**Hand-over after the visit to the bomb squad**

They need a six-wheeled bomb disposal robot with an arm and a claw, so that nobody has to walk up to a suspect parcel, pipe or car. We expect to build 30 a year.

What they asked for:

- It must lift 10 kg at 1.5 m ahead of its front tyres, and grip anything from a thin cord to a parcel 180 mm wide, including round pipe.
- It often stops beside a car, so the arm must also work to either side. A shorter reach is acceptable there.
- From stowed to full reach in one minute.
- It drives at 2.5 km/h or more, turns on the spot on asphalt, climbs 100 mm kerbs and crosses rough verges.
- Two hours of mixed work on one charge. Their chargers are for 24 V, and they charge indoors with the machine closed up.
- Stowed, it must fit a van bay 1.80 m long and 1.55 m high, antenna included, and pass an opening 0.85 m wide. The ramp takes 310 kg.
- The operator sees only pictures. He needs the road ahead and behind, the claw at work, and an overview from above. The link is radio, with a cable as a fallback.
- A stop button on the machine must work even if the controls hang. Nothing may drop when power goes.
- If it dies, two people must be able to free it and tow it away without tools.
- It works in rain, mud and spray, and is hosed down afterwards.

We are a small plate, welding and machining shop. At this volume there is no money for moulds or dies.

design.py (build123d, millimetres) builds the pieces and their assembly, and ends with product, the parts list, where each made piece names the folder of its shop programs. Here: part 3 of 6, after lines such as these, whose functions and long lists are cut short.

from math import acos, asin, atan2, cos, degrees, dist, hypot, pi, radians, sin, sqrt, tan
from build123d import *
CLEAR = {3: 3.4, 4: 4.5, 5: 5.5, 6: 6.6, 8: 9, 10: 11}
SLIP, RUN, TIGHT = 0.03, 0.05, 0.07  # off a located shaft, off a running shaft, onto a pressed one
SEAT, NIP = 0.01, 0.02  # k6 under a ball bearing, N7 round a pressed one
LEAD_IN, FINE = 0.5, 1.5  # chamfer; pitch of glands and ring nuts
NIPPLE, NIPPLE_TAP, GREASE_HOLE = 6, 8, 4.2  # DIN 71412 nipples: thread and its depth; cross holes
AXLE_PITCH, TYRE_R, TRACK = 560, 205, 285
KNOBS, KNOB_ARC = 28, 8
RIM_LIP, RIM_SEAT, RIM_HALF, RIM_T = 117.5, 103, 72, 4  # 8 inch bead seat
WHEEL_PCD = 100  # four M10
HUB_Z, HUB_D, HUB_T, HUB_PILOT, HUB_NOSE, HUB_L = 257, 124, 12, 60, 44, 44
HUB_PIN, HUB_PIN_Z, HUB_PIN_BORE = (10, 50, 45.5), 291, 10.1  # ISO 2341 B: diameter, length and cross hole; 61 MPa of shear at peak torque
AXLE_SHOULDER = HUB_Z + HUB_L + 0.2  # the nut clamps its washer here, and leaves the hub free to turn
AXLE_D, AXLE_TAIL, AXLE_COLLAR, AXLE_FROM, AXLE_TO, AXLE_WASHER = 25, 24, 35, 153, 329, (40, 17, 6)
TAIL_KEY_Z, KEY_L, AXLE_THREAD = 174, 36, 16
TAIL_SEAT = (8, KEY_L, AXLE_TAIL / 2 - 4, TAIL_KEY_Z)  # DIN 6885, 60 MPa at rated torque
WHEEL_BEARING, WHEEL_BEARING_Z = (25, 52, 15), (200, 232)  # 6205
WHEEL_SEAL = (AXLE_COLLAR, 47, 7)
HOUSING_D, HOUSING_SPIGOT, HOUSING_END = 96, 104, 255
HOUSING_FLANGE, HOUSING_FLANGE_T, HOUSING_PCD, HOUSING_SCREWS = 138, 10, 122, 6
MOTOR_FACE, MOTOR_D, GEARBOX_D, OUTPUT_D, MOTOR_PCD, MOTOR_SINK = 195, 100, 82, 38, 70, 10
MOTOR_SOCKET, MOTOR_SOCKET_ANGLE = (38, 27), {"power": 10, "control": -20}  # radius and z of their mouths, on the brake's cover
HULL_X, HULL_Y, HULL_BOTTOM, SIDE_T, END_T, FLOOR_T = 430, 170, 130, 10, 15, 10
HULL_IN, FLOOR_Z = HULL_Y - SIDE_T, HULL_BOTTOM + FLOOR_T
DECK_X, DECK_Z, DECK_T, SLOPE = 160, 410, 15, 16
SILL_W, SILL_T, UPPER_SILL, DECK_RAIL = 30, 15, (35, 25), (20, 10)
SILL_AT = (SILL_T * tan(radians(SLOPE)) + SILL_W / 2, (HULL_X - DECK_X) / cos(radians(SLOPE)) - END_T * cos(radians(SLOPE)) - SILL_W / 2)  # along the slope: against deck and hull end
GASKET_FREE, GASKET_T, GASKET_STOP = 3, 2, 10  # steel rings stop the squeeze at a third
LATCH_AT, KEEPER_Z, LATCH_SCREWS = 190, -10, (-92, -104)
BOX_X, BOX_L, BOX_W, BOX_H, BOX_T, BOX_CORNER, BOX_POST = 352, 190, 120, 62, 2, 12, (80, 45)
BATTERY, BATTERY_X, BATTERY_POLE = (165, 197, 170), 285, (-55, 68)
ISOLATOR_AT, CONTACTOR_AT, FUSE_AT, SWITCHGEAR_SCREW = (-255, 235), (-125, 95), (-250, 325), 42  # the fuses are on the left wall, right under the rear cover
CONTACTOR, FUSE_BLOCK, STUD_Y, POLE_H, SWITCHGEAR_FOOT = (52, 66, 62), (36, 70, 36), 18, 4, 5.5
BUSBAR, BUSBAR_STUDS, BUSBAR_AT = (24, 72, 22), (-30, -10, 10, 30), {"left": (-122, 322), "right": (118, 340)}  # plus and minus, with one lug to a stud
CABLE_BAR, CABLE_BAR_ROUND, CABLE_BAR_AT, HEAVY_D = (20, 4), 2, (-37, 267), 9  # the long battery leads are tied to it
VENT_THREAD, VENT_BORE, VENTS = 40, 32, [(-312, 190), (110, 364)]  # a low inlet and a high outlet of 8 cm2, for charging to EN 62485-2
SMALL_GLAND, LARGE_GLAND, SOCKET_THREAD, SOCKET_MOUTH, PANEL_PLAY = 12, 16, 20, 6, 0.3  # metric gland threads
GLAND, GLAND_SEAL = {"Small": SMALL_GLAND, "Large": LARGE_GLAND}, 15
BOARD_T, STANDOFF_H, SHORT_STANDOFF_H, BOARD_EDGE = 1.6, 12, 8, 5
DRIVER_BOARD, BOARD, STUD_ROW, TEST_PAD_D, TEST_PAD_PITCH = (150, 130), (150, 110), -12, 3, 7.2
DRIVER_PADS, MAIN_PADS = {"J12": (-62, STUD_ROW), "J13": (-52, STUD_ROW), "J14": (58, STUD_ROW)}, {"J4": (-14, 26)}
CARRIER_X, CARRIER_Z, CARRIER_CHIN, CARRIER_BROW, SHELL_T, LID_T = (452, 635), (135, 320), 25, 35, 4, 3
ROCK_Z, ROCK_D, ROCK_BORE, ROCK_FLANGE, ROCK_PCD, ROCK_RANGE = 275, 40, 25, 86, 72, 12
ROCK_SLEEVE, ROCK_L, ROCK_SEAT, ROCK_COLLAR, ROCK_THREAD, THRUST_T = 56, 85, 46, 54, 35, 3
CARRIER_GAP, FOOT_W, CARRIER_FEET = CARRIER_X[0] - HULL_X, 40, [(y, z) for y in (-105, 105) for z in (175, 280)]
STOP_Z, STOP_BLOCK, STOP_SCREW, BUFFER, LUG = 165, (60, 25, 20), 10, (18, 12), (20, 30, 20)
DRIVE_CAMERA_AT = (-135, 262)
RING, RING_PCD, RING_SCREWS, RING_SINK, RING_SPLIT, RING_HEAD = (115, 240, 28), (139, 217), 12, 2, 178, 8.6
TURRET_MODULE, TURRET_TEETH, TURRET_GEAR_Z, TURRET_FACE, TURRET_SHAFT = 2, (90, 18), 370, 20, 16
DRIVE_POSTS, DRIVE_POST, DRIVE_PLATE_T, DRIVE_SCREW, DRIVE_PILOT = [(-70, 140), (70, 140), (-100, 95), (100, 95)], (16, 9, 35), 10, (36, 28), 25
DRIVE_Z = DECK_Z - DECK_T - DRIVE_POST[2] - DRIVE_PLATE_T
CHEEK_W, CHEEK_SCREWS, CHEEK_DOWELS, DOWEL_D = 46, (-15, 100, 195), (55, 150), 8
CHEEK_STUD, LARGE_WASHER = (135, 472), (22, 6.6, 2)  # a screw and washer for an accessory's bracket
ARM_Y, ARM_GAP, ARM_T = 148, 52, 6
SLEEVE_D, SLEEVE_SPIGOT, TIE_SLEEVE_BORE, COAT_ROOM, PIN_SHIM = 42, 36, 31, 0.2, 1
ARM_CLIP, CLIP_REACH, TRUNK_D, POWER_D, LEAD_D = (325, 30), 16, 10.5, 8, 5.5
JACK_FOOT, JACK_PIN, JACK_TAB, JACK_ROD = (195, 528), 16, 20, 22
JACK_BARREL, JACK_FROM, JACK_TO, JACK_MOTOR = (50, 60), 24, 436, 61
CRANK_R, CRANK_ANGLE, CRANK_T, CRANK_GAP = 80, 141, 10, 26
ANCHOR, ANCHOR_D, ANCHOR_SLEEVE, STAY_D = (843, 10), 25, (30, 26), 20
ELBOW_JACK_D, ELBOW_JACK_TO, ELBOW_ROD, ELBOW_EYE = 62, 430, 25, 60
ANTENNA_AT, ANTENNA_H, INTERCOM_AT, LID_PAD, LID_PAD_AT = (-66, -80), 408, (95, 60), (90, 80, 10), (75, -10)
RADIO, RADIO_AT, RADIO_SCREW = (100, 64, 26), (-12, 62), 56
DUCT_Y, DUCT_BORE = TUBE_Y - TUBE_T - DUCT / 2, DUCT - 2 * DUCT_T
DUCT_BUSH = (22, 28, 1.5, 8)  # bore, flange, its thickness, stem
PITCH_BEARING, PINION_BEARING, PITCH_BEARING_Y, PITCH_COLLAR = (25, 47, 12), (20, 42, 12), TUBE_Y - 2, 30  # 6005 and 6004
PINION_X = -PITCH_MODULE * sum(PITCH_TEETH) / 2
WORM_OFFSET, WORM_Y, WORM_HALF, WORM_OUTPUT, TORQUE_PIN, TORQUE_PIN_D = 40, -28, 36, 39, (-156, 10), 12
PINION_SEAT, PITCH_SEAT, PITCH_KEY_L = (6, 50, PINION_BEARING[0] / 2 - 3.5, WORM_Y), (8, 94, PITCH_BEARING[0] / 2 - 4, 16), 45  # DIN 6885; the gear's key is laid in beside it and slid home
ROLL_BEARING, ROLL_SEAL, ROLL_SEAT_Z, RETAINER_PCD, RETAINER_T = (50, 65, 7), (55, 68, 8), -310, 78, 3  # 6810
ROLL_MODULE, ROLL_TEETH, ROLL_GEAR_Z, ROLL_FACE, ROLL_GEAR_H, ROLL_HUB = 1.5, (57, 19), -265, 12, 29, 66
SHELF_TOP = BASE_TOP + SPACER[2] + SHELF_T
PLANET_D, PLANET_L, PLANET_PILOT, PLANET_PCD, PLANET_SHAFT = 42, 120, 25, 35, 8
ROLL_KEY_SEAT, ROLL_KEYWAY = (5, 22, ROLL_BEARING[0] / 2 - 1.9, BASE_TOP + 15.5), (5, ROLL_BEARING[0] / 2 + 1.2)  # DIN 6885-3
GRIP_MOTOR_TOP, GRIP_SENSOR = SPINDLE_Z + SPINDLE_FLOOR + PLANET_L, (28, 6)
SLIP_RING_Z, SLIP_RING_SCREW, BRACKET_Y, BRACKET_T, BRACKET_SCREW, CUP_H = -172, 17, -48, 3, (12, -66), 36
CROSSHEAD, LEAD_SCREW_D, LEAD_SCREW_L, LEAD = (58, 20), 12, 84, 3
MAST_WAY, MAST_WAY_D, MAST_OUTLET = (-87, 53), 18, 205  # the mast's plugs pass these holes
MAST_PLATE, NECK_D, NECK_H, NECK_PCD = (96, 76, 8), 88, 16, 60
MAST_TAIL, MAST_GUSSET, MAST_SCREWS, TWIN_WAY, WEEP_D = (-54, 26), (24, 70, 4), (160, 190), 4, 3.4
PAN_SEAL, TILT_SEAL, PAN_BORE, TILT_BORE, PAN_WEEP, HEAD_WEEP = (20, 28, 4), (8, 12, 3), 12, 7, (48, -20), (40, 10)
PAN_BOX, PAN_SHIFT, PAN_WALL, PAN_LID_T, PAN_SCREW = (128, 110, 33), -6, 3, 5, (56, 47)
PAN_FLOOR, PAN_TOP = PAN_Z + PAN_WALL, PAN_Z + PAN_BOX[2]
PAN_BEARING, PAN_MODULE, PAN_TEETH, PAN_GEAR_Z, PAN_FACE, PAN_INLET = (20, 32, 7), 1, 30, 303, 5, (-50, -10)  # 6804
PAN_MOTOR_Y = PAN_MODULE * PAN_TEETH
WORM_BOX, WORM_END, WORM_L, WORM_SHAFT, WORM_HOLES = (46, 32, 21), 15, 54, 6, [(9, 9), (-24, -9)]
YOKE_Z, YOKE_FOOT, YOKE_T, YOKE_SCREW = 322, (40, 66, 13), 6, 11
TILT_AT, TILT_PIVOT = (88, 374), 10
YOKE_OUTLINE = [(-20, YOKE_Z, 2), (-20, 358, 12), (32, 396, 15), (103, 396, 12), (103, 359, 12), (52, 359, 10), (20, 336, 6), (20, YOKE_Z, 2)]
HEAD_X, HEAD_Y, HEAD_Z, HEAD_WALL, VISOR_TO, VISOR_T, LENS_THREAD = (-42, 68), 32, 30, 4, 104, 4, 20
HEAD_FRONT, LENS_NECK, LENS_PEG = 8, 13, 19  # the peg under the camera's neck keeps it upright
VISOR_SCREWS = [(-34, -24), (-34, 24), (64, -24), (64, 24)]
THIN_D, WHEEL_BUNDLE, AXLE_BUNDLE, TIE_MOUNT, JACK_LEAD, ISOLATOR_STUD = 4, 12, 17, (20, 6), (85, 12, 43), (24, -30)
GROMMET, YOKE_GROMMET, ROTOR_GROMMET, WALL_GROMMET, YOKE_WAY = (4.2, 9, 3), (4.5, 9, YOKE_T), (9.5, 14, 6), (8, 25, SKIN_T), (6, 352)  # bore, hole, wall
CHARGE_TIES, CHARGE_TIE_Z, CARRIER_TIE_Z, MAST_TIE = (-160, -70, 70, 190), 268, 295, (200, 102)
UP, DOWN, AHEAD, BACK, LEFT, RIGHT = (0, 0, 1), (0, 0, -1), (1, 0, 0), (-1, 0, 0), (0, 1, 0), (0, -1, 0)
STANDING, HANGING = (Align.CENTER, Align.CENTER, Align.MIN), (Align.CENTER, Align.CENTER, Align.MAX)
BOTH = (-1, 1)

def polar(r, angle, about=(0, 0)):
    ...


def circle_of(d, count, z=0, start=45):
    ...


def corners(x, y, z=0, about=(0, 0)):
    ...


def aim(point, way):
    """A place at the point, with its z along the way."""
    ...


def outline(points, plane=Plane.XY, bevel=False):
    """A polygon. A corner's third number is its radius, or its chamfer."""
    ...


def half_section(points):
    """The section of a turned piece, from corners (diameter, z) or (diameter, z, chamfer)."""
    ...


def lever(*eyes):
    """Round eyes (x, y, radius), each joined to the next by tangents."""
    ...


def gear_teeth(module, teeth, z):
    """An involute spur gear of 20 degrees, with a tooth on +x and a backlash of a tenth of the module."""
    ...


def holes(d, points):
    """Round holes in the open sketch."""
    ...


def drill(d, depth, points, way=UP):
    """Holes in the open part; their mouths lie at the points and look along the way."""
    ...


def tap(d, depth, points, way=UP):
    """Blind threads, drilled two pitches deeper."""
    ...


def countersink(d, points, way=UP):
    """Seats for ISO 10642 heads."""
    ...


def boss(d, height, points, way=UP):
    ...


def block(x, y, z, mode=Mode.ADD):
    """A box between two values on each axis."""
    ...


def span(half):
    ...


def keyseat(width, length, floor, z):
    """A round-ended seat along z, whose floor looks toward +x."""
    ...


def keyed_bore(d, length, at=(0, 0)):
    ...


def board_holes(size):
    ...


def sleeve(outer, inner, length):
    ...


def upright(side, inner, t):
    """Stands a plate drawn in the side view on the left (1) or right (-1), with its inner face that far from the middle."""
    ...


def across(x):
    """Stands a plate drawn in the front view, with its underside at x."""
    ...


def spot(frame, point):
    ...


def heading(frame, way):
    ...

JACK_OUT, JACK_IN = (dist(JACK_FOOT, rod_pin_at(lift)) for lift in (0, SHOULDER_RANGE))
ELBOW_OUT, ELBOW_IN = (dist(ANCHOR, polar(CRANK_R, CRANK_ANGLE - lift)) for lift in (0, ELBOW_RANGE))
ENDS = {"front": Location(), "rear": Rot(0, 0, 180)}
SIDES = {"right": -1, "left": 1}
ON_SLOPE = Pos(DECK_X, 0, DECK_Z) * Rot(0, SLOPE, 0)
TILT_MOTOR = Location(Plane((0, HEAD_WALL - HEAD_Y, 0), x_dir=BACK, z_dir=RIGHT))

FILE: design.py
def make_mast_plate():
    (x, y), (u, v) = (MAST_PLATE[0] / 2, MAST_PLATE[1] / 2), MAST_TAIL
    with BuildPart() as part:
        with BuildSketch():
            add(outline([(x, -y, 8), (x, y, 8), (u - 8, y, 8), (u - 8, 2 * v - y, 8), (-x, 2 * v - y, 4), (-x, -y, 8)]))
            holes(24, [(0, 0)])
            holes(CLEAR[5], circle_of(NECK_PCD, 4, start=0))
            holes(4, [MAST_TAIL])
        extrude(amount=MAST_PLATE[2])
    return part.part


def make_mast_gusset():
    reach, height, t = MAST_GUSSET
    with BuildPart() as part:
        extrude(outline([(0, 0), (reach, 0), (reach, -t), (t, -height), (0, -height)]), t)
    return part.part


def make_pan_housing():
    length, width, height = PAN_BOX
    screws = corners(*PAN_SCREW, height, (PAN_SHIFT, 0))
    with BuildPart() as part:
        with BuildSketch():
            with Locations((PAN_SHIFT, 0)):
                RectangleRounded(length, width, 8)
        extrude(amount=height)
        boss(NECK_D, NECK_H, [(0, 0, 0)], DOWN)
        x, y = length / 2 - PAN_WALL, width / 2 - PAN_WALL
        room = [(x, y - 18), (x - 18, y), (18 - x, y), (-x, y - 18), (-x, 18 - y), (18 - x, -y), (x - 18, -y), (x, 18 - y)]
        extrude(outline([(PAN_SHIFT + u, v, 8) for u, v in room], Plane.XY.offset(PAN_WALL)), height, mode=Mode.SUBTRACT)
        drill(PAN_BEARING[1] - NIP, PAN_BEARING[2], [(0, 0, PAN_WALL)])
        drill(PAN_BEARING[1] - 4, PAN_WALL + NECK_H, [(0, 0, PAN_WALL)])
        drill(GROMMET[1], PAN_WALL, [(*PAN_INLET, PAN_WALL)])
        drill(WEEP_D, PAN_WALL, [(*PAN_WEEP, PAN_WALL)])
        tap(3, 8, screws)
        tap(3, 8, [(u, PAN_MOTOR_Y + v, PAN_WALL) for u, v in WORM_HOLES])
        tap(5, 10, circle_of(NECK_PCD, 4, -NECK_H, 0), DOWN)
    return part.part


def make_pan_lid():
    screws, height = corners(*PAN_SCREW, PAN_LID_T, (PAN_SHIFT, 0)), YOKE_Z - 1 - PAN_TOP
    with BuildPart() as part:
        with BuildSketch():
            with Locations((PAN_SHIFT, 0)):
                RectangleRounded(*PAN_BOX[:2], 8)
            holes(CLEAR[3], screws)
        extrude(amount=PAN_LID_T)
        boss(44, height, [(0, 0, 0)])
        drill(PAN_BEARING[1] - NIP, PAN_BEARING[2], [(0, 0, 0)], DOWN)
        drill(PAN_SEAL[1], height, [(0, 0, 0)], DOWN)
        countersink(3, screws)
    return part.part


def make_pan_hub():
    d, low, high = PAN_BEARING[0] + SEAT, PAN_FLOOR - PAN_BEARING[2], YOKE_Z + YOKE_FOOT[2]
    with BuildPart() as part:
        revolve(half_section([(0, low), (d, low, LEAD_IN), (d, PAN_FLOOR), (23, PAN_FLOOR), (23, PAN_TOP), (d, PAN_TOP), (d, high, LEAD_IN), (0, high)]), Axis.Z)
        extrude(gear_teeth(PAN_MODULE, PAN_TEETH, PAN_GEAR_Z), PAN_FACE)
        drill(PAN_BORE, high - low, [(0, 0, high)])
    return part.part


def make_pan_pinion():
    with BuildPart() as part:
        extrude(gear_teeth(PAN_MODULE, PAN_TEETH, 0), PAN_FACE)
        keyed_bore(WORM_SHAFT, PAN_FACE)
    return part.part


def make_yoke_foot():
    length, width, height = YOKE_FOOT
    with BuildPart() as part:
        with BuildSketch():
            RectangleRounded(length, width, 1)
            holes(PAN_BEARING[0] + SEAT + SLIP, [(0, 0)])
        extrude(amount=height)
        drill(5, length / 2, [(-length / 2, 0, height / 2)], BACK)
        for s in BOTH:
            tap(4, 12, [(k * YOKE_SCREW, s * width / 2, height / 2) for k in BOTH], (0, s, 0))
    return part.part


def yoke_cheek(driven):
    with BuildPart() as part:
        with BuildSketch():
            add(outline(YOKE_OUTLINE))
            holes(CLEAR[4], [(s * YOKE_SCREW, YOKE_Z + YOKE_FOOT[2] / 2) for s in BOTH])
        extrude(amount=YOKE_T)
        if driven:
            keyed_bore(WORM_SHAFT, YOKE_T, TILT_AT)
        else:
            drill(TILT_PIVOT, YOKE_T, [(*TILT_AT, YOKE_T)])
            drill(YOKE_GROMMET[1], YOKE_T, [(*YOKE_WAY, YOKE_T)])
    return part.part


def make_right_yoke_cheek():
    return yoke_cheek(driven=True)


def make_left_yoke_cheek():
    return yoke_cheek(driven=False)

def make_tilt_pivot():
    """Its collar lies captive between yoke and head."""
    end, collar = HEAD_Y - HEAD_WALL - YOKE_FOOT[1] / 2, HEAD_Y + 0.3 - YOKE_FOOT[1] / 2
    with BuildPart() as part:
        revolve(half_section([(TILT_BORE, end, LEAD_IN), (TILT_PIVOT - 2 * RUN, end, LEAD_IN), (TILT_PIVOT - 2 * RUN, collar), (15, collar), (15, 0), (TILT_PIVOT - SLIP, 0),
                              (TILT_PIVOT - SLIP, YOKE_T, LEAD_IN), (TILT_BORE, YOKE_T, LEAD_IN)]), Axis.Z)
    return part.part


def make_camera_head():
    back, front = HEAD_X
    y = HEAD_Y - HEAD_WALL
    with BuildPart() as part:
        with BuildSketch():
            with Locations(((back + front) / 2, 0)):
                RectangleRounded(front - back, 2 * HEAD_Y, 5)
        extrude(amount=HEAD_Z, both=True)
        extrude(outline([(back + 13, -y, 9), (front - HEAD_FRONT, -y, 9), (front - HEAD_FRONT, y, 9), (back + 13, y, 9)], Plane.XY.offset(HEAD_Z)), -2 * HEAD_Z + 12, mode=Mode.SUBTRACT)
        drill(LENS_THREAD + PANEL_PLAY, HEAD_FRONT, [(front, 0, 0)], AHEAD)
        drill(3.1, 4, [(front, 0, -LENS_PEG)], AHEAD)
        drill(WEEP_D, HEAD_Z, [(*HEAD_WEEP, -HEAD_Z)], DOWN)
        drill(TILT_PIVOT, HEAD_WALL, [(0, HEAD_Y, 0)], LEFT)
        drill(TILT_SEAL[1], HEAD_WALL, [(0, -HEAD_Y, 0)], RIGHT)
        drill(CLEAR[3], HEAD_WALL, [spot(TILT_MOTOR, (u, -v, HEAD_WALL)) for u, v in WORM_HOLES], RIGHT)
        countersink(3, [spot(TILT_MOTOR, (u, -v, HEAD_WALL)) for u, v in WORM_HOLES], RIGHT)
        tap(3, 8, [(u, v, HEAD_Z) for u, v in VISOR_SCREWS])
    return part.part


def make_visor():
    with BuildPart() as part:
        with BuildSketch():
            with Locations(((HEAD_X[0] + VISOR_TO) / 2, 0)):
                RectangleRounded(VISOR_TO - HEAD_X[0], 2 * HEAD_Y, 5)
            holes(CLEAR[3], VISOR_SCREWS)
        extrude(amount=VISOR_T)
    return part.part


# ======== Circuit boards

def bare_board(size, *test_pads):
    with BuildPart() as part:
        with BuildSketch():
            Rectangle(*size)
            holes(3.2, board_holes(size))
            for x, y in test_pads:
                holes(TEST_PAD_D, [(x, y + s * TEST_PAD_PITCH / 2) for s in BOTH])
        extrude(amount=BOARD_T)
    return part.part


def make_driver_board():
    return bare_board(DRIVER_BOARD, *DRIVER_PADS.values())


def make_main_board():
    return bare_board(BOARD, *MAIN_PADS.values())


def make_shoulder_board():
    return bare_board(BOARD)


def make_boom_board():
    return bare_board(BOARD)


# ======== Standard parts

def hexagon(flats, z=0):
    with BuildSketch(Plane.XY.offset(z)) as sketch:
        RegularPolygon(flats / 2, 6, major_radius=False)
    return sketch.sketch


def make_cap_screw(d, length):
    head, key = {4: (7, 3), 5: (8.5, 4), 6: (10, 5), 8: (13, 6), 10: (16, 8)}[d]
    with BuildPart() as part:
        Cylinder(d / 2, length, align=HANGING)
        Cylinder(head / 2, d, align=STANDING)
        extrude(hexagon(key, d), -0.55 * d, mode=Mode.SUBTRACT)
    return part.part


def make_button_screw(d, length):
    head, key = {3: (5.7, 2), 4: (7.6, 2.5), 5: (9.5, 3), 6: (10.5, 4), 8: (14, 5)}[d]
    with BuildPart() as part:
        revolve(half_section([(0, -length), (d, -length), (d, 0), (head, 0), (head, 0.15 * d), (0.8 * head, 0.4 * d), (0.5 * head, 0.55 * d), (0, 0.55 * d)]), Axis.Z)
        extrude(hexagon(key, 0.55 * d), -0.35 * d, mode=Mode.SUBTRACT)
    return part.part


def make_countersunk_screw(d, length):
    with BuildPart() as part:
        revolve(half_section([(0, -length), (d, -length), (d, -0.62 * d), (2.24 * d, 0), (0, 0)]), Axis.Z)
        extrude(hexagon({3: 2, 6: 4, 8: 5, 10: 6}[d]), -0.4 * d, mode=Mode.SUBTRACT)
    return part.part


def make_set_screw(d, length):
    with BuildPart() as part:
        Cylinder(d / 2, length, align=HANGING)
        chamfer(part.edges().sort_by(Axis.Z)[0], 0.75)
        extrude(hexagon(d / 2), -3, mode=Mode.SUBTRACT)
    return part.part


def make_thumb_screw():
    with BuildPart() as part:
        revolve(half_section([(0, -8), (4, -8), (4, 0), (8, 0), (8, 6), (16, 6, LEAD_IN), (16, 9.5, LEAD_IN), (0, 9.5)]), Axis.Z)
    return part.part


def make_wheel_bolt():
    with BuildPart() as part:
        extrude(hexagon(16), 6.4)
        Cylinder(5, 16, align=HANGING)
    return part.part


def nut(d, flats, height):
    with BuildPart() as part:
        extrude(hexagon(flats), height)
        drill(d, height, [(0, 0, height)])
    return part.part


def make_axle_nut():
    with BuildPart() as part:
        extrude(hexagon(24), 14.8)
        Cylinder(11, 19.6, align=STANDING)
        drill(16, 19.6, [(0, 0, 0)], DOWN)
    return part.part


def make_standoff_nut():
    return nut(6, 10, 5.2)


def make_small_lock_nut():
    return nut(12, 15, 3)


def make_large_lock_nut():
    return nut(16, 19, 3)


def make_lens_nut():
    return nut(LENS_THREAD, 24, 3.5)


def make_panel_nut():
    return nut(22, 26, 4)


def make_vent_nut():
    return nut(VENT_THREAD, 46, 5)


def make_shaft_nut():
    with BuildPart() as part:
        with BuildSketch():
            Circle(25)
            holes(ROCK_THREAD, [(0, 0)])
            with PolarLocations(25, 4):
                Rectangle(5, 5, mode=Mode.SUBTRACT)
        extrude(amount=11)
    return part.part


def make_axle_washer():
    return sleeve(*AXLE_WASHER)


def make_gasket_stop():
    return sleeve(GASKET_STOP, 5.3, GASKET_T)


def make_large_washer():
    return sleeve(*LARGE_WASHER)


def make_pin_shim():
    return sleeve(22, JACK_PIN, PIN_SHIM)


def dowel(length):
    with BuildPart() as part:
        Cylinder(DOWEL_D / 2, length, align=STANDING)
        chamfer(part.edges().filter_by(GeomType.CIRCLE), LEAD_IN)
    return part.part


def make_dowel():
    return dowel(24)


def make_short_dowel():
    return dowel(16)


def make_hub_pin():
    d, length, hole = HUB_PIN
    with BuildPart() as part:
        revolve(half_section([(0, -length), (d, -length, 2), (d, 0), (18, 0), (18, 4, 1), (0, 4)]), Axis.Z)
        drill(3.2, d, [(d / 2, 0, -hole)], AHEAD)
    return part.part


def make_hub_pin_clip():
    """The straight leg lies along x, through the pin; the waved one springs over it."""
    wire, length, loop, bend, y = 2.5, 45, 6, 5, 8
    grip = (HUB_PIN[0] + wire) / 2
    x = sqrt((grip + bend) ** 2 - y ** 2)
    back = -x - sqrt((bend + loop) ** 2 - (y - loop) ** 2)
    tip, on_loop, on_pin = length + back - loop - wire / 2, loop / (loop + bend), grip / (grip + bend)
    with BuildPart() as part:
        with BuildLine() as path:
            last = Line((tip, 0), (back, 0))
            for end in ((back - on_loop * (x + back), loop + on_loop * (y - loop)), (-on_pin * x, on_pin * y), (on_pin * x, on_pin * y), polar(bend, -40, (x, y))):
                last = TangentArc(last @ 1, end, tangent=last % 1)
        with BuildSketch(Plane.YZ.offset(tip)):
            Circle(wire / 2)
        sweep(path=path.line)
    return part.part


def make_grease_nipple():
    with BuildPart() as part:
        extrude(hexagon(7), 3)
        revolve(half_section([(0, -5.5), (NIPPLE, -5.5), (NIPPLE, 3), (4.5, 4.5), (4.5, 6), (6.5, 7.5), (6.5, 10.5, 1.8), (0, 10.5)]), Axis.Z)
    return part.part


def make_circlip(shaft):
    groove, t, back, lug = {8: (7.6, 0.8, 1.5, 3.2), 16: (15.2, 1, 2.2, 3.7), 20: (19, 1.2, 2.6, 4), 25: (23.9, 1.2, 3, 4.4), 50: (47, 2, 5.1, 6.9)}[shaft]
    with BuildPart() as part:
        with BuildSketch():
            with Locations((0.2 * back, 0)):
                Circle(groove / 2 + 0.8 * back)
            Rectangle(groove, 2.7 * lug, align=(Align.MAX, Align.CENTER))
            Circle(groove / 2 + lug, mode=Mode.INTERSECT)
            Rectangle(groove, 0.8 * lug, align=(Align.MAX, Align.CENTER), mode=Mode.SUBTRACT)
            holes(groove, [(0, 0)])
        extrude(amount=t)
    return part.part


def parallel_key(width, length, height):
    with BuildPart() as part:
        extrude(keyseat(width, length, 0, 0), height)
    return part.part


def make_axle_key():
    return parallel_key(*TAIL_SEAT[:2], 7)


def make_roll_key():
    return parallel_key(*ROLL_KEY_SEAT[:2], 3)


def make_pinion_key():
    return parallel_key(*PINION_SEAT[:2], 6)


def make_pitch_key():
    return parallel_key(PITCH_SEAT[0], PITCH_KEY_L, 7)


def make_inner_ring(size):
    return sleeve(size[0] + 0.32 * (size[1] - size[0]), size[0], size[2])


def make_outer_ring(size):
    return sleeve(size[1], size[0] + 0.32 * (size[1] - size[0]) + 0.1, size[2])


def lip_seal(bore, outer, width):
    k = min(1, (outer - bore) / 12)  # small seals have thinner walls
    with BuildPart() as part:
        revolve(half_section([(outer, 0), (outer, -width), (outer - 3 * k, -width), (outer - 3 * k, -1.5), (bore + 5 * k, -1.5), (bore + 3 * k, k - width), (bore, k - width),
                              (bore, 2 * k - width), (bore + 2 * k, 0)]), Axis.Z)
    return part.part


def make_wheel_seal():
    return lip_seal(*WHEEL_SEAL)


def make_roll_seal():
    return lip_seal(*ROLL_SEAL)


def make_pan_seal():
    return lip_seal(*PAN_SEAL)


def make_tilt_seal():
    return lip_seal(*TILT_SEAL)


def standoff(d, flats, height, stud):
    with BuildPart() as part:
        extrude(hexagon(flats), height)
        Cylinder(d / 2, stud, align=HANGING)
        drill(d, 2 * d, [(0, 0, height)])
    return part.part


def make_board_standoff():
    return standoff(3, 5.5, STANDOFF_H, 5)


def make_short_standoff():
    return standoff(3, 5.5, SHORT_STANDOFF_H, 5)


def make_box_standoff():
    return standoff(6, 10, BOX_H - BOX_T, 10)


def gland(thread, cable, flats, height):
    with BuildPart() as part:
        extrude(hexagon(flats), 4)
        extrude(hexagon(flats, 6), height - 10)
        revolve(half_section([(0, -8), (thread, -8), (thread, 0), (flats - 1, 0), (flats - 1, height, 2), (0, height)]), Axis.Z)
        drill(cable, height + 8, [(0, 0, height)])
    return part.part


def make_small_gland():
    return gland(SMALL_GLAND, LEAD_D, 15, 18)


def make_large_gland():
    return gland(LARGE_GLAND, POWER_D, 19, 22)


def make_cable_clip():
    with BuildPart() as part:
        boss(TRUNK_D + 5, 12, [(-6, 0, TRUNK_D / 2 + 2.5)], AHEAD)
        block(span(6), (-CLIP_REACH - 6, 0), (0, 2))
        drill(TRUNK_D, 12, [(6, 0, TRUNK_D / 2 + 2.5)], AHEAD)
        drill(5.3, 2, [(0, -CLIP_REACH, 2)])
    return part.part


def make_tie_mount():
    size, height = TIE_MOUNT
    with BuildPart() as part:
        Box(size, size, 2, align=STANDING)
        Box(12, 8, height, align=STANDING)
        block(span(3), span(4), (2, 4), Mode.SUBTRACT)
    return part.part


def grommet(bore, seat, t):
    with BuildPart() as part:
        revolve(half_section([(bore, 2), (seat + 3, 2, 1), (seat + 3, 0), (seat, 0), (seat, -t), (seat + 1.5, -t), (seat - 1, -t - 3), (bore, -t - 3)]), Axis.Z)
    return part.part


def make_grommet():
    return grommet(*GROMMET)


def make_yoke_grommet():
    return grommet(*YOKE_GROMMET)


def make_rotor_grommet():
    return grommet(*ROTOR_GROMMET)


def make_wall_grommet():
    return grommet(*WALL_GROMMET)


def blind_grommet(seat, t):
    with BuildPart() as part:
        revolve(half_section([(0, 2), (seat + 3, 2, 1), (seat + 3, 0), (seat, 0), (seat, -t), (seat + 1.5, -t), (seat, -t - 1), (seat - 2, -t - 1), (seat - 2, 0), (0, 0)]), Axis.Z)
    return part.part


def make_blind_grommet():
    return blind_grommet(*WALL_GROMMET[1:])


def make_lid_plug():
    return blind_grommet(WALL_GROMMET[1], LID_T)


def push_in_grommet(seat, flange, length, bore, ways=(0,)):
    """Its stem is a twentieth larger than the seat."""
    with BuildPart() as part:
        revolve(half_section([(0, length / 4), (flange, length / 4, 1), (flange, 0), (1.05 * seat, 0), (1.05 * seat, -length, 1), (0, -length)]), Axis.Z)
        drill(bore, 2 * length, [(x, 0, length) for x in ways])
    return part.part


def make_axle_grommet():
    return push_in_grommet(ROCK_BORE, ROCK_BORE + 8, 10, AXLE_BUNDLE)


def make_hub_grommet():
    return push_in_grommet(PAN_BORE, PAN_BEARING[0] + 2, 6, YOKE_GROMMET[0])


def make_pivot_grommet():
    return push_in_grommet(TILT_BORE, TILT_PIVOT + 2, 6, YOKE_GROMMET[0])


def make_duct_bush():
    """Keeps the cables off the duct's cut ends. Its stem is 0.4 larger than the duct's bore."""
    bore, flange, t, stem = DUCT_BUSH
    with BuildPart() as part:
        block(span(flange / 2), span(flange / 2), (0, t))
        block(span(DUCT_BORE / 2 + 0.2), span(DUCT_BORE / 2 + 0.2), (-stem, 0))
        block(span(bore / 2), span(bore / 2), (-stem, t), Mode.SUBTRACT)
    return part.part


def make_bulkhead_grommet():
    return push_in_grommet(MAST_WAY_D, MAST_WAY_D + 4, 8, YOKE_GROMMET[0], span(TWIN_WAY))


def make_rubber_buffer():
    with BuildPart() as part:
        Cylinder(BUFFER[0] / 2, BUFFER[1], align=STANDING)
        Cylinder(2.5, 8, align=HANGING)
    return part.part


def make_toggle_latch():
    """Shut. The wall is z = 0, and x runs up to the keeper."""
    tail = LATCH_SCREWS[0] + 8
    with BuildPart() as part:
        block((LATCH_SCREWS[1] - 7, -32), span(10), (0, 2))
        extrude(outline([(-34, 2), (-34, 17, 5), (-52, 17, 20), (tail, 9, 2), (tail, 6), (-62, 6), (-62, 2)], Plane.XZ), 10, both=True)
        with BuildSketch(Plane.XY.offset(6.5)):  # the bail
            with Locations((KEEPER_Z - 19, 0)):
                RectangleRounded(55, 31, 9)
                RectangleRounded(48, 24, 6, mode=Mode.SUBTRACT)
        extrude(amount=3.5)
        drill(CLEAR[4], 2, [(x, 0, 2) for x in LATCH_SCREWS])
    return part.part


# ======== Bought units

def make_tyre():
    bead = RIM_HALF - RIM_T
    outside = [(RIM_SEAT, bead), (RIM_LIP + 1, bead), (135, 80, 25), (165, 80, 30), (176, 75), (188, 61), (195, 40), (198, 14)]
    inside = [(RIM_SEAT, bead - 10), (120, bead - 9), (138, 73), (164, 73), (182, 57), (191, 14)]
    mirrored = lambda points: [(p[0], -p[1], *p[2:]) for p in points[::-1]]
    crown = [(194, -11), (TYRE_R, -10), (TYRE_R, 10), (194, 11)]
    flank = [(194, 17), (TYRE_R - 0.5, 18), (TYRE_R - 3, 38), (192, 39)]
    shoulder = [(190, 45), (TYRE_R - 5, 48), (TYRE_R - 11, 68), (181, 79), (176, 72)]
    with BuildPart() as knobs:
        for section, turn in ((crown, -0.5), (shoulder, -0.5), (mirrored(shoulder), -0.5), (flank, 0.3), (mirrored(flank), 0.3)):
            revolve(outline(section, Plane(Rot(0, 0, turn * KNOB_ARC) * Location(Plane.XZ))), Axis.Z, KNOB_ARC)
    with BuildPart() as part:
        revolve(outline([*outside, *mirrored(outside), *mirrored(inside)[::-1], *inside[::-1]], Plane.XZ), Axis.Z)
        with PolarLocations(0, KNOBS):
            add(knobs.part, clean=False)
    return part.part


def make_rim():
    disc, bead, seat = HUB_Z + HUB_T - TRACK, RIM_HALF - RIM_T, RIM_SEAT - RIM_T
    with BuildPart() as part:
        revolve(outline([(HUB_PILOT / 2 + 0.1, disc + RIM_T), (76, disc + RIM_T, 18), (88, 30, 6), (seat, 42, 6), (seat, RIM_HALF, 8), (RIM_LIP, RIM_HALF, 3), (RIM_LIP, bead), (RIM_SEAT, bead),
                         (RIM_SEAT, 40), (92, 28), (81, disc + 2), (92, -30), (RIM_SEAT, -40), (RIM_SEAT, -bead), (RIM_LIP, -bead), (RIM_LIP, -RIM_HALF, 3), (seat, -RIM_HALF, 8), (seat, -42),
                         (88, -32), (77, disc), (HUB_PILOT / 2 + 0.1, disc)], Plane.XZ), Axis.Z)
        drill(CLEAR[10], RIM_T, circle_of(WHEEL_PCD, 4, disc + RIM_T))
        boss(8, 30, [(86, 0, 18)], (-0.6, 0, 0.8))  # the valve
    return part.part


def motor_socket(name):
    """The mouth of a wheel motor's socket, and the way that it looks."""
    (r, z), angle = MOTOR_SOCKET, MOTOR_SOCKET_ANGLE[name]
    return (*polar(r, angle), z), (*polar(1, angle), 0)


def make_wheel_gearmotor():
    face, pilot, room = MOTOR_FACE, WHEEL_BEARING_Z[0], OUTPUT_D + 0.1
    with BuildPart() as part:
        revolve(half_section([(0, 12), (70, 12, 3), (70, 42), (MOTOR_D, 42, 2), (MOTOR_D, 128, 2), (GEARBOX_D, 128), (GEARBOX_D, face, 1), (WHEEL_BEARING[1] - SLIP, face),
                              (WHEEL_BEARING[1] - SLIP, pilot), (44, pilot), (44, face - 1), (room, face - 1), (room, AXLE_FROM - 6), (0, AXLE_FROM - 6)]), Axis.Z)
        drill(6, 14, circle_of(MOTOR_PCD, 4, face, 0))
        for name, d in (("power", 16), ("control", 11)):
            mouth, way = motor_socket(name)
            boss(d, 8, [mouth], tuple(-Vector(way)))
    return part.part


def make_wheel_gearmotor_output():
    with BuildPart() as part:
        revolve(half_section([(0, AXLE_FROM - 5.9), (OUTPUT_D, AXLE_FROM - 5.9), (OUTPUT_D, MOTOR_FACE), (AXLE_TAIL, MOTOR_FACE, LEAD_IN), (AXLE_TAIL, AXLE_FROM - 1), (0, AXLE_FROM - 1)]), Axis.Z)
        block((0, AXLE_TAIL / 2 + 3.3), span(TAIL_SEAT[0] / 2), (AXLE_FROM, MOTOR_FACE), Mode.SUBTRACT)
    return part.part


def make_slewing_outer_ring():
    with BuildPart() as part:
        revolve(half_section([(RING_SPLIT + 0.1, 0), (RING[1], 0, 1), (RING[1], RING[2], 1), (RING_SPLIT + 0.1, RING[2])]), Axis.Z)
        drill(9, RING[2], circle_of(RING_PCD[1], RING_SCREWS, RING[2]))
        drill(14, RING_HEAD, circle_of(RING_PCD[1], RING_SCREWS, RING[2]))
    return part.part


def make_slewing_inner_ring():
    with BuildPart() as part:
        revolve(half_section([(RING[0], 0, 1), (RING_SPLIT, 0), (RING_SPLIT, RING[2]), (RING[0], RING[2], 1)]), Axis.Z)
        drill(8, RING[2], circle_of(RING_PCD[0], RING_SCREWS, RING[2]))
    return part.part


def make_turret_gearmotor():
    with BuildPart() as part:
        extrude(outline([(-46, -62, 8), (46, -62, 8), (46, 44, 14), (-46, 44, 14)]), -70)
        boss(60, 106, [(46, -32, -36)], AHEAD)
        boss(DRIVE_PILOT - SLIP, 4, [(0, 0, 0)])
        boss(44, 12, [(0, 0, -70)], DOWN)  # the cap over the clutch's adjusting nut
        drill(20.1, 34, [(0, 0, 4)])
        drill(6, 14, corners(*DRIVE_SCREW))
    return part.part


def keyed_output(journal, d, shoulder, hub, key, groove=None):
    """A gearmotor's shaft with its key (width, reach from the axis) and circlip groove (diameter, width)."""
    top = shoulder + hub
    tip = [(d, top), (groove[0], top), (groove[0], top + groove[1]), (d, top + groove[1]), (d, top + 2.5, LEAD_IN), (0, top + 2.5)] if groove else [(d, top, LEAD_IN), (0, top)]
    with BuildPart() as part:
        revolve(half_section([(0, -journal[1]), (journal[0], -journal[1]), (journal[0], shoulder), (d, shoulder), *tip]), Axis.Z)
        block((0, key[1]), span((key[0] - SLIP) / 2), (shoulder, top - 1))
    return part.part


def make_turret_gearmotor_shaft():
    return keyed_output((20, 29.9), TURRET_SHAFT - SLIP, TURRET_GEAR_Z - 1 - DRIVE_Z, TURRET_FACE + 2, (5, 10), (15.2, 1.1))


def make_shoulder_jack():
    """The foot pin lies along x, the rod runs along z, and the motor stands at +x."""
    wide, high = JACK_BARREL
    with BuildPart() as part:
        with BuildSketch(Plane.XY.offset(JACK_FROM)):
            RectangleRounded(wide - 2, high - 3, 7)
            with GridLocations(wide - 2, 22, 2, 2):
                Rectangle(5, 4, mode=Mode.SUBTRACT)  # sensor grooves
        extrude(amount=JACK_TO - JACK_FROM - 14)
        for z in (JACK_FROM, JACK_TO - 54):
            with BuildSketch(Plane.XY.offset(z)):
                RectangleRounded(wide, high, 4)
            extrude(amount=40)
            drill(16, 1.5, [(-wide / 2, 0, z + 20)], BACK)  # grease plugs
            drill(6, 5, [(-wide / 2, 0, z + 20)], BACK)
        boss(9, 5, corners(wide / 2 - 8, high / 2 - 8, JACK_TO - 14))  # heads of the barrel's screws
        with BuildSketch(Plane.XY.offset(JACK_FROM)):
            SlotCenterPoint((JACK_MOTOR / 2 + 4, 0), (JACK_MOTOR, 0), 54)
        extrude(amount=38)
        boss(52, 105, [(JACK_MOTOR, 0, JACK_FROM + 38)])
        boss(36, 14, [(0, 0, JACK_TO)], DOWN)
        extrude(Plane.YZ * lever((0, 0, 17), (0, JACK_FROM, 17)), JACK_TAB / 2, both=True)
        drill(JACK_PIN, JACK_TAB, [(JACK_TAB / 2, 0, 0)], AHEAD)
        drill(JACK_ROD + 0.1, 30, [(0, 0, JACK_TO)])
        drill(32.1, JACK_OUT - JACK_IN + 30, [(0, 0, JACK_TO - 30)])
    return part.part


def jack_rod(d, stop, eye, eye_d, eye_w):
    """Run right out, with its nut against the stop."""
    with BuildPart() as part:
        revolve(half_section([(0, stop - 30), (d + 10, stop - 30), (d + 10, stop), (d, stop), (d, eye - 34), (18, eye - 34), (18, eye), (0, eye)]), Axis.Z)
        boss(eye_d, eye_w, [(-eye_w / 2, 0, eye)], AHEAD)
        drill(JACK_PIN, eye_w, [(eye_w / 2, 0, eye)], AHEAD)
    return part.part


def make_shoulder_jack_rod():
    return jack_rod(JACK_ROD, JACK_TO - 30, JACK_OUT, 34, ARM_GAP - 0.4)


def make_elbow_jack():
    with BuildPart() as part:
        revolve(half_section([(0, 28), (ELBOW_JACK_D, 28, 3), (ELBOW_JACK_D, 210, 3), (52, 210), (52, ELBOW_JACK_TO, 3), (0, ELBOW_JACK_TO)]), Axis.Z)
        block(span(20), span(15), (0, 28))
        boss(44, ELBOW_EYE, [(-ELBOW_EYE / 2, 0, 0)], AHEAD)
        drill(ANCHOR_D, ELBOW_EYE, [(ELBOW_EYE / 2, 0, 0)], AHEAD)
        drill(ELBOW_ROD + 0.1, 30, [(0, 0, ELBOW_JACK_TO)])
        drill(ELBOW_ROD + 10.1, ELBOW_OUT - ELBOW_IN + 30, [(0, 0, ELBOW_JACK_TO - 30)])
    return part.part


def make_elbow_jack_rod():
    return jack_rod(ELBOW_ROD, ELBOW_JACK_TO - 30, ELBOW_OUT, 32, CRANK_GAP - 0.4)


def make_pitch_gearmotor():
    """About its output, in its middle plane."""
    x, z = TORQUE_PIN[0] - PINION_X, TORQUE_PIN[1]
    with BuildPart() as part:
        extrude(outline([(-45, -66, 6), (42, -66, 6), (42, 42, 8), (-45, 42, 25)], Plane.XZ), WORM_HALF, both=True)
        boss(50, 170, [(-45, 0, -WORM_OFFSET)], BACK)
        extrude(Plane.XZ * lever((x, z, 15), (-45, z, 18)), 3, both=True)  # the torque arm and its bush
        boss(30, 24, [(x, -12, z)], LEFT)
        drill(TORQUE_PIN_D, 24, [(x, 12, z)], LEFT)
        drill(30.1, 2 * WORM_HALF, [(0, WORM_HALF, 0)], LEFT)
        drill(36.1, 60.1, [(0, 30.05, 0)], LEFT)
    return part.part


def make_pitch_gearmotor_output():
    bore = PINION_BEARING[0]
    half = [(bore, WORM_OUTPUT, LEAD_IN), (30, WORM_OUTPUT), (30, 30), (36, 30)]
    with BuildPart() as part:
        revolve(half_section(half + [(p[0], -p[1], *p[2:]) for p in half[::-1]]), Axis.Z)
        block((0, bore / 2 + 2.8), span(PINION_SEAT[0] / 2), span(WORM_OUTPUT), Mode.SUBTRACT)
    return part.part


def planetary_gearmotor(journal):
    with BuildPart() as part:
        revolve(half_section([(0, -PLANET_L), (PLANET_D, -PLANET_L, 1), (PLANET_D, -56), (PLANET_D - 2, -55), (PLANET_D, -54), (PLANET_D, 0, LEAD_IN), (PLANET_PILOT - SLIP, 0),
                              (PLANET_PILOT - SLIP, 3), (journal + 0.1, 3), (journal + 0.1, -20), (0, -20)]), Axis.Z)
        drill(4, 10, circle_of(PLANET_PCD, 4))
    return part.part


def make_roll_gearmotor():
    return planetary_gearmotor(12)


def make_roll_gearmotor_shaft():
    return keyed_output((12, 19.9), PLANET_SHAFT - SLIP, SHELF_TOP - ROLL_GEAR_Z - ROLL_FACE, ROLL_FACE, (3, 5.2), (7.6, 0.9))


def make_grip_gearmotor():
    with BuildPart() as part:
        add(planetary_gearmotor(15))
        boss(*GRIP_SENSOR, [(0, 0, -PLANET_L)], DOWN)
    return part.part


def make_grip_lead_screw():
    with BuildPart() as part:
        revolve(half_section([(0, -19.9), (15, -19.9), (15, 8), (LEAD_SCREW_D, 8), (LEAD_SCREW_D, LEAD_SCREW_L, 1), (0, LEAD_SCREW_L)]), Axis.Z)
    return part.part


def make_slip_ring():
    with BuildPart() as part:
        Cylinder(22, 3, align=STANDING)
        Cylinder(11, 28, align=STANDING)
        drill(10, 20, [(0, 0, 0)], DOWN)
        drill(CLEAR[3], 3, [(s * SLIP_RING_SCREW, 0, 3) for s in BOTH])
    return part.part


def make_slip_ring_rotor():
    with BuildPart() as part:
        boss(10 - RUN, 36.9, [(0, 0, -17)])
    return part.part


def make_camera_gearmotor():
    length, width, height = WORM_BOX
    with BuildPart() as part:
        with BuildSketch():
            with Locations((WORM_END - length / 2, 0)):
                RectangleRounded(length, width, 3)
            holes(CLEAR[3], WORM_HOLES)
        extrude(amount=-height)
        boss(19, WORM_L + WORM_END - length, [(WORM_END - length, -5, -height / 2)], BACK)
        drill(3, 8, [(x, -y, 0) for x, y in WORM_HOLES])
        drill(8.1, 15, [(0, 0, 0)])
    return part.part


def make_pan_shaft():
    return keyed_output((8, 14.9), WORM_SHAFT - SLIP, PAN_GEAR_Z - PAN_FLOOR - WORM_BOX[2], PAN_FACE, (2, 3.8))


def make_tilt_shaft():
    return keyed_output((8, 14.9), WORM_SHAFT, HEAD_WALL + YOKE_FOOT[1] / 2 - HEAD_Y, YOKE_T, (2, 3.8))


def make_zoom_camera():
    with BuildPart() as part:
        revolve(half_section([(0, -LENS_NECK), (LENS_THREAD, -LENS_NECK), (LENS_THREAD, 0), (52, 0, 1), (52, 32, 2), (42, 32), (38, 27), (0, 27)]), Axis.Z)
        boss(3, 3, [(0, -LENS_PEG, 0)], DOWN)
    return part.part


def make_drive_camera():
    with BuildPart() as part:
        revolve(half_section([(0, -16), (22, -16), (22, 0), (34, 0), (34, 12, 3), (18, 12), (16, 10), (0, 10)]), Axis.Z)
    return part.part


def make_claw_camera():
    with BuildPart() as part:
        with BuildSketch():
            RectangleRounded(140, 76, 8)
        extrude(amount=50)
        fillet(part.edges().group_by(Axis.Z)[-1], 5)
        Cylinder(6, 10, align=HANGING)
        boss(36, 8, [(x, -38, 26) for x in (-44, 0, 44)], RIGHT)  # the lens between two lamps
        drill(30, 3, [(x, -46, 26) for x in (-44, 0, 44)], RIGHT)
    return part.part


def make_antenna():
    with BuildPart() as part:
        revolve(half_section([(0, -10), (12, -10), (12, 0), (34, 0), (34, 28, 3), (26, 28), (26, 45), (12, 68), (9, ANTENNA_H, 2), (0, ANTENNA_H)]), Axis.Z)
    return part.part


def make_intercom():
    with BuildPart() as part:
        extrude(outline([(-38, 0), (-38, 44, 12), (38, 44, 12), (38, 0)], Plane.XZ), 26, both=True)
        boss(14, 45, [(-38, 0, 20)], BACK)  # the microphone
        Cylinder(6, 10, align=HANGING)
        drill(28, 2, [(12, -26, 22)], RIGHT)  # the loudspeaker
    return part.part


def make_radio():
    with BuildPart() as part:
        with BuildSketch():
            RectangleRounded(*RADIO[:2], 4)
        extrude(amount=RADIO[2])
        Box(2 * RADIO_SCREW + 10, 24, 3, align=STANDING)
        drill(CLEAR[3], 3, [(s * RADIO_SCREW, 0, 3) for s in BOTH])
    return part.part


def make_battery():
    poles = [(BATTERY_POLE[0], s * BATTERY_POLE[1], BATTERY[2]) for s in BOTH]
    with BuildPart() as part:
        with BuildSketch():
            RectangleRounded(*BATTERY[:2], 6)
        extrude(amount=BATTERY[2])
        boss(18, POLE_H, poles)
        boss(6, POLE_H + 12, poles)
    return part.part


def switchgear(size, studs=span(STUD_Y)):
    """A block on a foot with two screw holes, with M6 studs on top."""
    with BuildPart() as part:
        with BuildSketch():
            RectangleRounded(*size[:2], 5)
        extrude(amount=size[2])
        Box(24, 2 * SWITCHGEAR_SCREW + 12, SWITCHGEAR_FOOT, align=STANDING)
        drill(CLEAR[4], SWITCHGEAR_FOOT, [(0, s * SWITCHGEAR_SCREW, SWITCHGEAR_FOOT) for s in BOTH])
        boss(6, 14, [(0, y, size[2]) for y in studs])
    return part.part


def make_contactor():
    return switchgear(CONTACTOR)


def make_fuse_block():
    return switchgear(FUSE_BLOCK)


def make_busbar():
    return switchgear(BUSBAR, BUSBAR_STUDS)


def make_isolator():
    """Its body lies behind the wall's inner face, z = 0; the key points to +z."""
    with BuildPart() as part:
        with BuildSketch():
            RectangleRounded(60, 48, 6)
        extrude(amount=-44)
        Cylinder(11, 20, align=STANDING)
        block(span(9), span(3), (20, 42))
        boss(6, 14, [(s * STUD_Y, *ISOLATOR_STUD) for s in BOTH], LEFT)
    return part.part


def make_stop_button():
    with BuildPart() as part:
        revolve(half_section([(0, -40), (20, -40), (20, -13), (22, -13), (22, 0), (29.5, 0), (29.5, 11), (22, 11), (22, 20), (40, 20, 1), (40, 36, 5), (0, 36)]), Axis.Z)
    return part.part


def capped_socket(cap):
    with BuildPart() as part:
        revolve(half_section([(0, -16), (22, -16), (22, 0), (30, 0), (30, 3), (26, 3), (26, cap, 2), (0, cap)]), Axis.Z)
    return part.part


def make_tether_socket():
    return capped_socket(14)


def make_charge_socket():
    return capped_socket(18)


def panel_socket(thread, flats, coupling):
    with BuildPart() as part:
        extrude(hexagon(flats), 4)
        revolve(half_section([(0, -8), (thread, -8), (thread, 0), (coupling, 0), (coupling, SOCKET_MOUTH), (0, SOCKET_MOUTH)]), Axis.Z)
    return part.part


def make_jack_socket():
    return panel_socket(LARGE_GLAND, 20, 12)


def make_camera_socket():
    return panel_socket(LARGE_GLAND, 19, 12)


def make_wrist_socket():
    return panel_socket(SOCKET_THREAD, 24, 17)


def make_battery_vent():
    """The hood opens toward +y, which is downward on the wall."""
    with BuildPart() as part:
        revolve(half_section([(VENT_BORE, -16), (VENT_THREAD, -16), (VENT_THREAD, 0), (52, 0), (52, 28, 3), (0, 28), (0, 26), (VENT_BORE, 26)]), Axis.Z)
        block(span(17), (0, 30), (2, 26), Mode.SUBTRACT)
    return part.part


def screw_plug(height):
    with BuildPart() as part:
        extrude(hexagon(17), 4)
        revolve(half_section([(0, -10), (SMALL_GLAND, -10), (SMALL_GLAND, 0), (16, 0), (16, height, 1), (0, height)]), Axis.Z)
    return part.part


def make_breather():
    return screw_plug(8)


def make_drain_valve():
    return screw_plug(6)


# ======== Assembly: every copy with its place, its body and its step
# All threads and dowels go in with locking compound. The deck (on sides and rails), the wheel housings, rocking pin and cable collar, the turret box, the boom's partitions,
# the rear box, the gland block, the wrist covers and the lids of carriers, boom and camera are bedded in non-setting sealant, and the boards are varnished; none of these is a piece or a join

PLACES, COPY, HOLDS, BODIES = {}, {}, {}, {"hull": []}
JOINS, JOINTS, STOPS, LOOPS, COUPLES, DRIVES, WHEELS, HARNESSES = ([] for _ in range(8))

class Bench:
    """A sub-assembly. Places and ways are given in its frame, and its steps are kept in order."""

    def __init__(self, name, frame=Location(), body="hull", steps=None):
        self.name, self.frame, self.body, self.steps = name, frame, body, [] if steps is None else steps

    def at(self, frame, body=None):
        """The same sub-assembly, worked on in another frame."""
        return Bench(self.name, frame, body or self.body, self.steps)

    def copy(self, piece, place, body=None):
        PLACES.setdefault(piece, []).append(self.frame * place)
        name = f"{piece}-{len(PLACES[piece])}"
        BODIES.setdefault(body or self.body, []).append(name)
        return name

    def step(self, names, way=None, travel=60, path=None):
        how = {"path": [heading(self.frame, move) for move in path]} if path else {"from": heading(self.frame, way), "travel": travel} if way else {}
        self.steps.append({"put": names, **how})
        return names

    def put(self, piece, places, way=None, travel=60, body=None, path=None, join=None):
        names = self.step([self.copy(piece, place, body) for place in (places if isinstance(places, list) else [places])], way, travel, path)
        if join:
            JOINS.extend([name, other, join[0]] for name in names for other in join[1:])
        return names if isinstance(places, list) else names[0]

    def fit(self, piece, points, way, travel=60, **more):
        """Screws, nuts and the like: their z looks along the way that they come from."""
        return self.put(piece, [aim(p, way) for p in points], way, travel, **more)

    def unit(self, fixed, moving, place, bodies, way=None, travel=60, path=None):
        return self.step([self.copy(piece, place, body) for piece, body in zip((fixed, moving), bodies)], way, travel, path)

    def bearing(self, name, place, turning, way):
        return self.unit(f"{name} outer ring", f"{name} inner ring", place, (None, turning), way, 100)

    def take(self, other, way=None, travel=100, path=None):
        self.steps.append({"group": other.name, "steps": other.steps})
        self.step(["@" + other.name], way, travel, path)

    def swung_in(self, point, axis, angle):
        """What was put last leaves its place by turning first."""
        self.steps[-1]["turn"] = {"at": spot(self.frame, point), "axis": heading(self.frame, axis), "angle": angle}

    def board(self, piece, place, size, standoff="Board standoff", height=STANDOFF_H, path=None):
        on = self.at(self.frame * place)
        on.fit(standoff, board_holes(size), UP, 20, path=path)
        board = on.put(piece, Pos(0, 0, height), UP, 40, path=path)
        on.fit("Button screw M3x6", [(x, y, height + BOARD_T) for x, y, _ in board_holes(size)], UP, 20, path=path)
        return board

    def through_panel(self, piece, nut_piece, place, t):
        """A fitting with a threaded neck, and its nut behind a panel of that thickness."""
        on = self.at(self.frame * place)
        fitting = on.put(piece, Location(), UP, 45)
        on.fit(nut_piece, [(0, 0, -t)], DOWN, 42 if piece == "Stop button" else 14)
        return fitting

    def hold(self, name, point, along, **by):
        HOLDS[name] = {**by, "at": spot(self.frame, point), "along": heading(self.frame, along)}

    def tie(self, name, wall, point, way, along, bundle, **more):
        """A tie mount on a wall, for a bundle of that diameter."""
        mount = self.put("Tie mount", Location(Plane(point, x_dir=along, z_dir=way)), way, 25, join=("glue", wall), **more)
        self.hold(name, tuple(Vector(point) + Vector(way) * (TIE_MOUNT[1] + bundle / 2)), along, tie=mount)

    def gland(self, name, size, point, way, t=None):
        """In a tapped hole, or with a nut behind a panel of that thickness."""
        place = aim(point, way)
        gland = self.through_panel(size + " gland", size + " lock nut", place, t) if t else self.put(size + " gland", place, way)
        self.hold(name, spot(place, (0, 0, GLAND_SEAL)), way, by=gland)

    def grommet(self, name, point, way, piece="Grommet", **more):
        self.hold(name, spot(aim(point, way), (0, 0, -GROMMET[2] / 2)), way, by=self.put(piece, aim(point, way), way, 20, **more))

    def joint(self, name, on, moves, point, axis, kind="hinge", **more):
        JOINTS.append({"name": name, "type": kind, "on": on, "moves": moves, "at": spot(self.frame, point), "axis": heading(self.frame, axis), **more})

    def loop(self, bodies, point, axis, **more):
        LOOPS.append({"between": bodies, "at": spot(self.frame, point), "axis": heading(self.frame, axis), **more})


def drive(joint, by, rated, peak, speed):
    DRIVES.append({"joint": joint, "by": by, "rated": rated, "peak": peak, "speed": speed, "brake": True})


def wheel_frame(x, side, lead):
    """lead: the way that the motor's sockets look."""
    return Location(Plane((x, 0, TYRE_R), x_dir=lead, z_dir=(0, side, 0)))


AXLES = {name: (x, body, heading(Rot(0, -steps * 360 / HOUSING_SCREWS, 0), AHEAD))
         for name, x, body, steps in (("front", AXLE_PITCH, "hull", 1), ("middle", 0, "hull", 1), ("rear", -AXLE_PITCH, "rear carrier", 2))}


def fit_wheel_units(host, axle):
    x, body, lead = AXLES[axle]
    for side, s in SIDES.items():
        wheel = f"{axle} {side} wheel"
        b = Bench(wheel + " unit", wheel_frame(x, s, lead), body)
        housing = b.put("Bearing housing", Location())
        b.put("Wheel seal", Pos(0, 0, HOUSING_END), UP, join=("press", housing))
        core = Bench(wheel + " axle", b.frame, body)  # each bearing is pressed on by its inner ring, with the axle's outer shoulder on the anvil
        stub = core.put("Stub axle", Location(), body=wheel)
        outer = core.bearing("Wheel bearing", Pos(0, 0, WHEEL_BEARING_Z[1]), wheel, DOWN)
        b.take(core, DOWN, 180)  # a fitting cone leads the collar through the seal's lip
        b.put("Bearing spacer", Pos(0, 0, WHEEL_BEARING_Z[0] + WHEEL_BEARING[2]), DOWN, 100)
        inner = b.bearing("Wheel bearing", Pos(0, 0, WHEEL_BEARING_Z[0]), wheel, DOWN)
        JOINS.extend([stub, rings[1], "press"] for rings in (outer, inner))
        b.fit("Circlip 25", [(0, 0, WHEEL_BEARING_Z[0])], DOWN, body=wheel)
        b.put("Axle key", Pos(TAIL_SEAT[2], 0, TAIL_KEY_Z), body=wheel, path=[(8, 0, 0), (0, 0, -60)])
        motor = b.unit("Wheel gearmotor", "Wheel gearmotor output", Location(), (None, wheel), DOWN)
        b.fit("Cap screw M6x60", circle_of(MOTOR_PCD, 4, HOUSING_END - MOTOR_SINK, 0), UP, 80)
        on = host.at(b.frame, body)
        on.take(b, UP, 180)
        on.fit("Cap screw M6x20", circle_of(HOUSING_PCD, HOUSING_SCREWS, HULL_Y + HOUSING_FLANGE_T, 0), UP, 160)
        on.put("Wheel hub", Pos(0, 0, HUB_Z), UP, body=wheel)
        on.put("Axle washer", Pos(0, 0, AXLE_SHOULDER), UP, body=wheel)
        on.put("Axle nut", Pos(0, 0, AXLE_SHOULDER + AXLE_WASHER[2]), UP, body=wheel)
        b.joint(wheel, body, wheel, (0, 0, WHEEL_BEARING_Z[1]), (0, 0, s))
        drive(wheel, motor, 60, 120, 220)  # a turn on the spot on asphalt asks 58 N m of a wheel, and a kerb 100 for a moment
        COPY[wheel] = motor[0]


def fit_wheels(host):
    for axle, (x, _, lead) in AXLES.items():
        for side, s in SIDES.items():
            wheel = f"{axle} {side} wheel"
            b = Bench(wheel, wheel_frame(x, s, lead), wheel)
            _, tyre = b.unit("Rim", "Tyre", Pos(0, 0, TRACK), (None, None), UP, 120)
            b.fit("Wheel bolt", circle_of(WHEEL_PCD, 4, HUB_Z + HUB_T + RIM_T), UP, 110)
            b.fit("Hub pin", [(-HUB_NOSE / 2, 0, HUB_PIN_Z)], BACK, path=[(-HUB_PIN[1] - 0.3, 0, 0), (0, 0, 100)])
            b.put("Hub pin clip", aim((HUB_PIN[2] - HUB_NOSE / 2, 0, HUB_PIN_Z), AHEAD), path=[(0, -30, 0), (0, 0, 100)])
            host.steps += b.steps
            WHEELS.append([wheel, tyre])


def build_hull(b):
    floor = b.put("Hull floor", Pos(0, 0, HULL_BOTTOM))  # TIG welded in a jig
    for end in ENDS.values():
        b.at(end).put("Battery tray", Pos(BATTERY_X, 0, FLOOR_Z), UP, join=("weld", floor))
    for side, s in SIDES.items():
        COPY[side + " side"] = b.put(f"{side.title()} hull side", upright(s, HULL_IN, SIDE_T), (0, s, 0), join=("weld", floor))
    sides = [COPY[side + " side"] for side in SIDES]
    COPY["cable bar"] = b.put("Cable bar", Pos(CABLE_BAR_AT[0], 0, CABLE_BAR_AT[1]), UP, 160, join=("weld", *sides))
    for name, end in ENDS.items():
        wall = b.at(end).put(f"{name.title()} hull end", across(HULL_X - END_T), AHEAD, join=("weld", floor, *sides))
        b.at(end * ON_SLOPE).put("Lower sill", Pos(SILL_AT[1], 0, 0), UP, join=("weld", wall, *sides))
        sill = b.at(end).put("Upper sill", Pos(DECK_X, 0, DECK_Z), UP, join=("weld", *sides))
        b.at(end * ON_SLOPE).put("Cover hook", Location(), UP, join=("weld", sill))
        b.at(end).put("Deck rail", Pos(DECK_X - DECK_RAIL[0] / 2, 0, DECK_Z - DECK_T), UP, join=("weld", sill, *sides))


UNDER_SILL, OVER_MOTORS = [(-80, 0, 0), (0, 0, 260)], [(20, 0, 0), (0, 0, 90)]


def pivot_bolts(x):
    return [(x, u, ROCK_Z + v) for u, v, _ in circle_of(ROCK_PCD, 4)]


def box_carrier(b, name, plate):
    """Shell and sides on the back plate, and what is fixed to the shell."""
    shell = b.put("Carrier shell", Location(), AHEAD, join=("weld", plate))  # TIG welded in a jig
    sides = [b.put("Carrier side", upright(s, HULL_IN, SIDE_T), (0, s, 0), join=("weld", plate, shell)) for s in BOTH]
    COPY[name + " camera"] = b.through_panel("Drive camera", "Panel nut", aim((CARRIER_X[1], *DRIVE_CAMERA_AT), AHEAD), SHELL_T)
    for k, (s, side) in enumerate(zip(BOTH, sides), 1):
        b.tie(f"{name} carrier tie {k}", side, (AXLE_PITCH, s * HULL_IN, CARRIER_TIE_Z), (0, -s, 0), AHEAD, WHEEL_BUNDLE)


def build_front_carrier(host):
    b, back = Bench("front carrier"), CARRIER_X[0]
    plate = b.put("Carrier back", across(back))
    b.fit("Carrier foot", [(back, y, z) for y, z in CARRIER_FEET], BACK, join=("weld", plate))
    box_carrier(b, "front", plate)
    collar = b.put("Cable collar", Pos(0, 0, ROCK_Z) * across(HULL_X), BACK)
    b.fit("Cap screw M8x25", pivot_bolts(back + END_T), AHEAD, path=[(40, 0, 0), (0, 0, 100)])
    b.grommet("front fork", (back + END_T, 0, ROCK_Z), AHEAD, "Axle grommet", path=OVER_MOTORS, join=("press", collar))
    fit_wheel_units(b, "front")
    host.take(b, AHEAD)
    host.fit("Cap screw M10x35", [(HULL_X - END_T, y, z) for y, z in CARRIER_FEET], BACK, path=UNDER_SILL)
    host.grommet("front axle grommet", (HULL_X - 10, 0, ROCK_Z), BACK, "Axle grommet", path=UNDER_SILL, join=("press", collar))
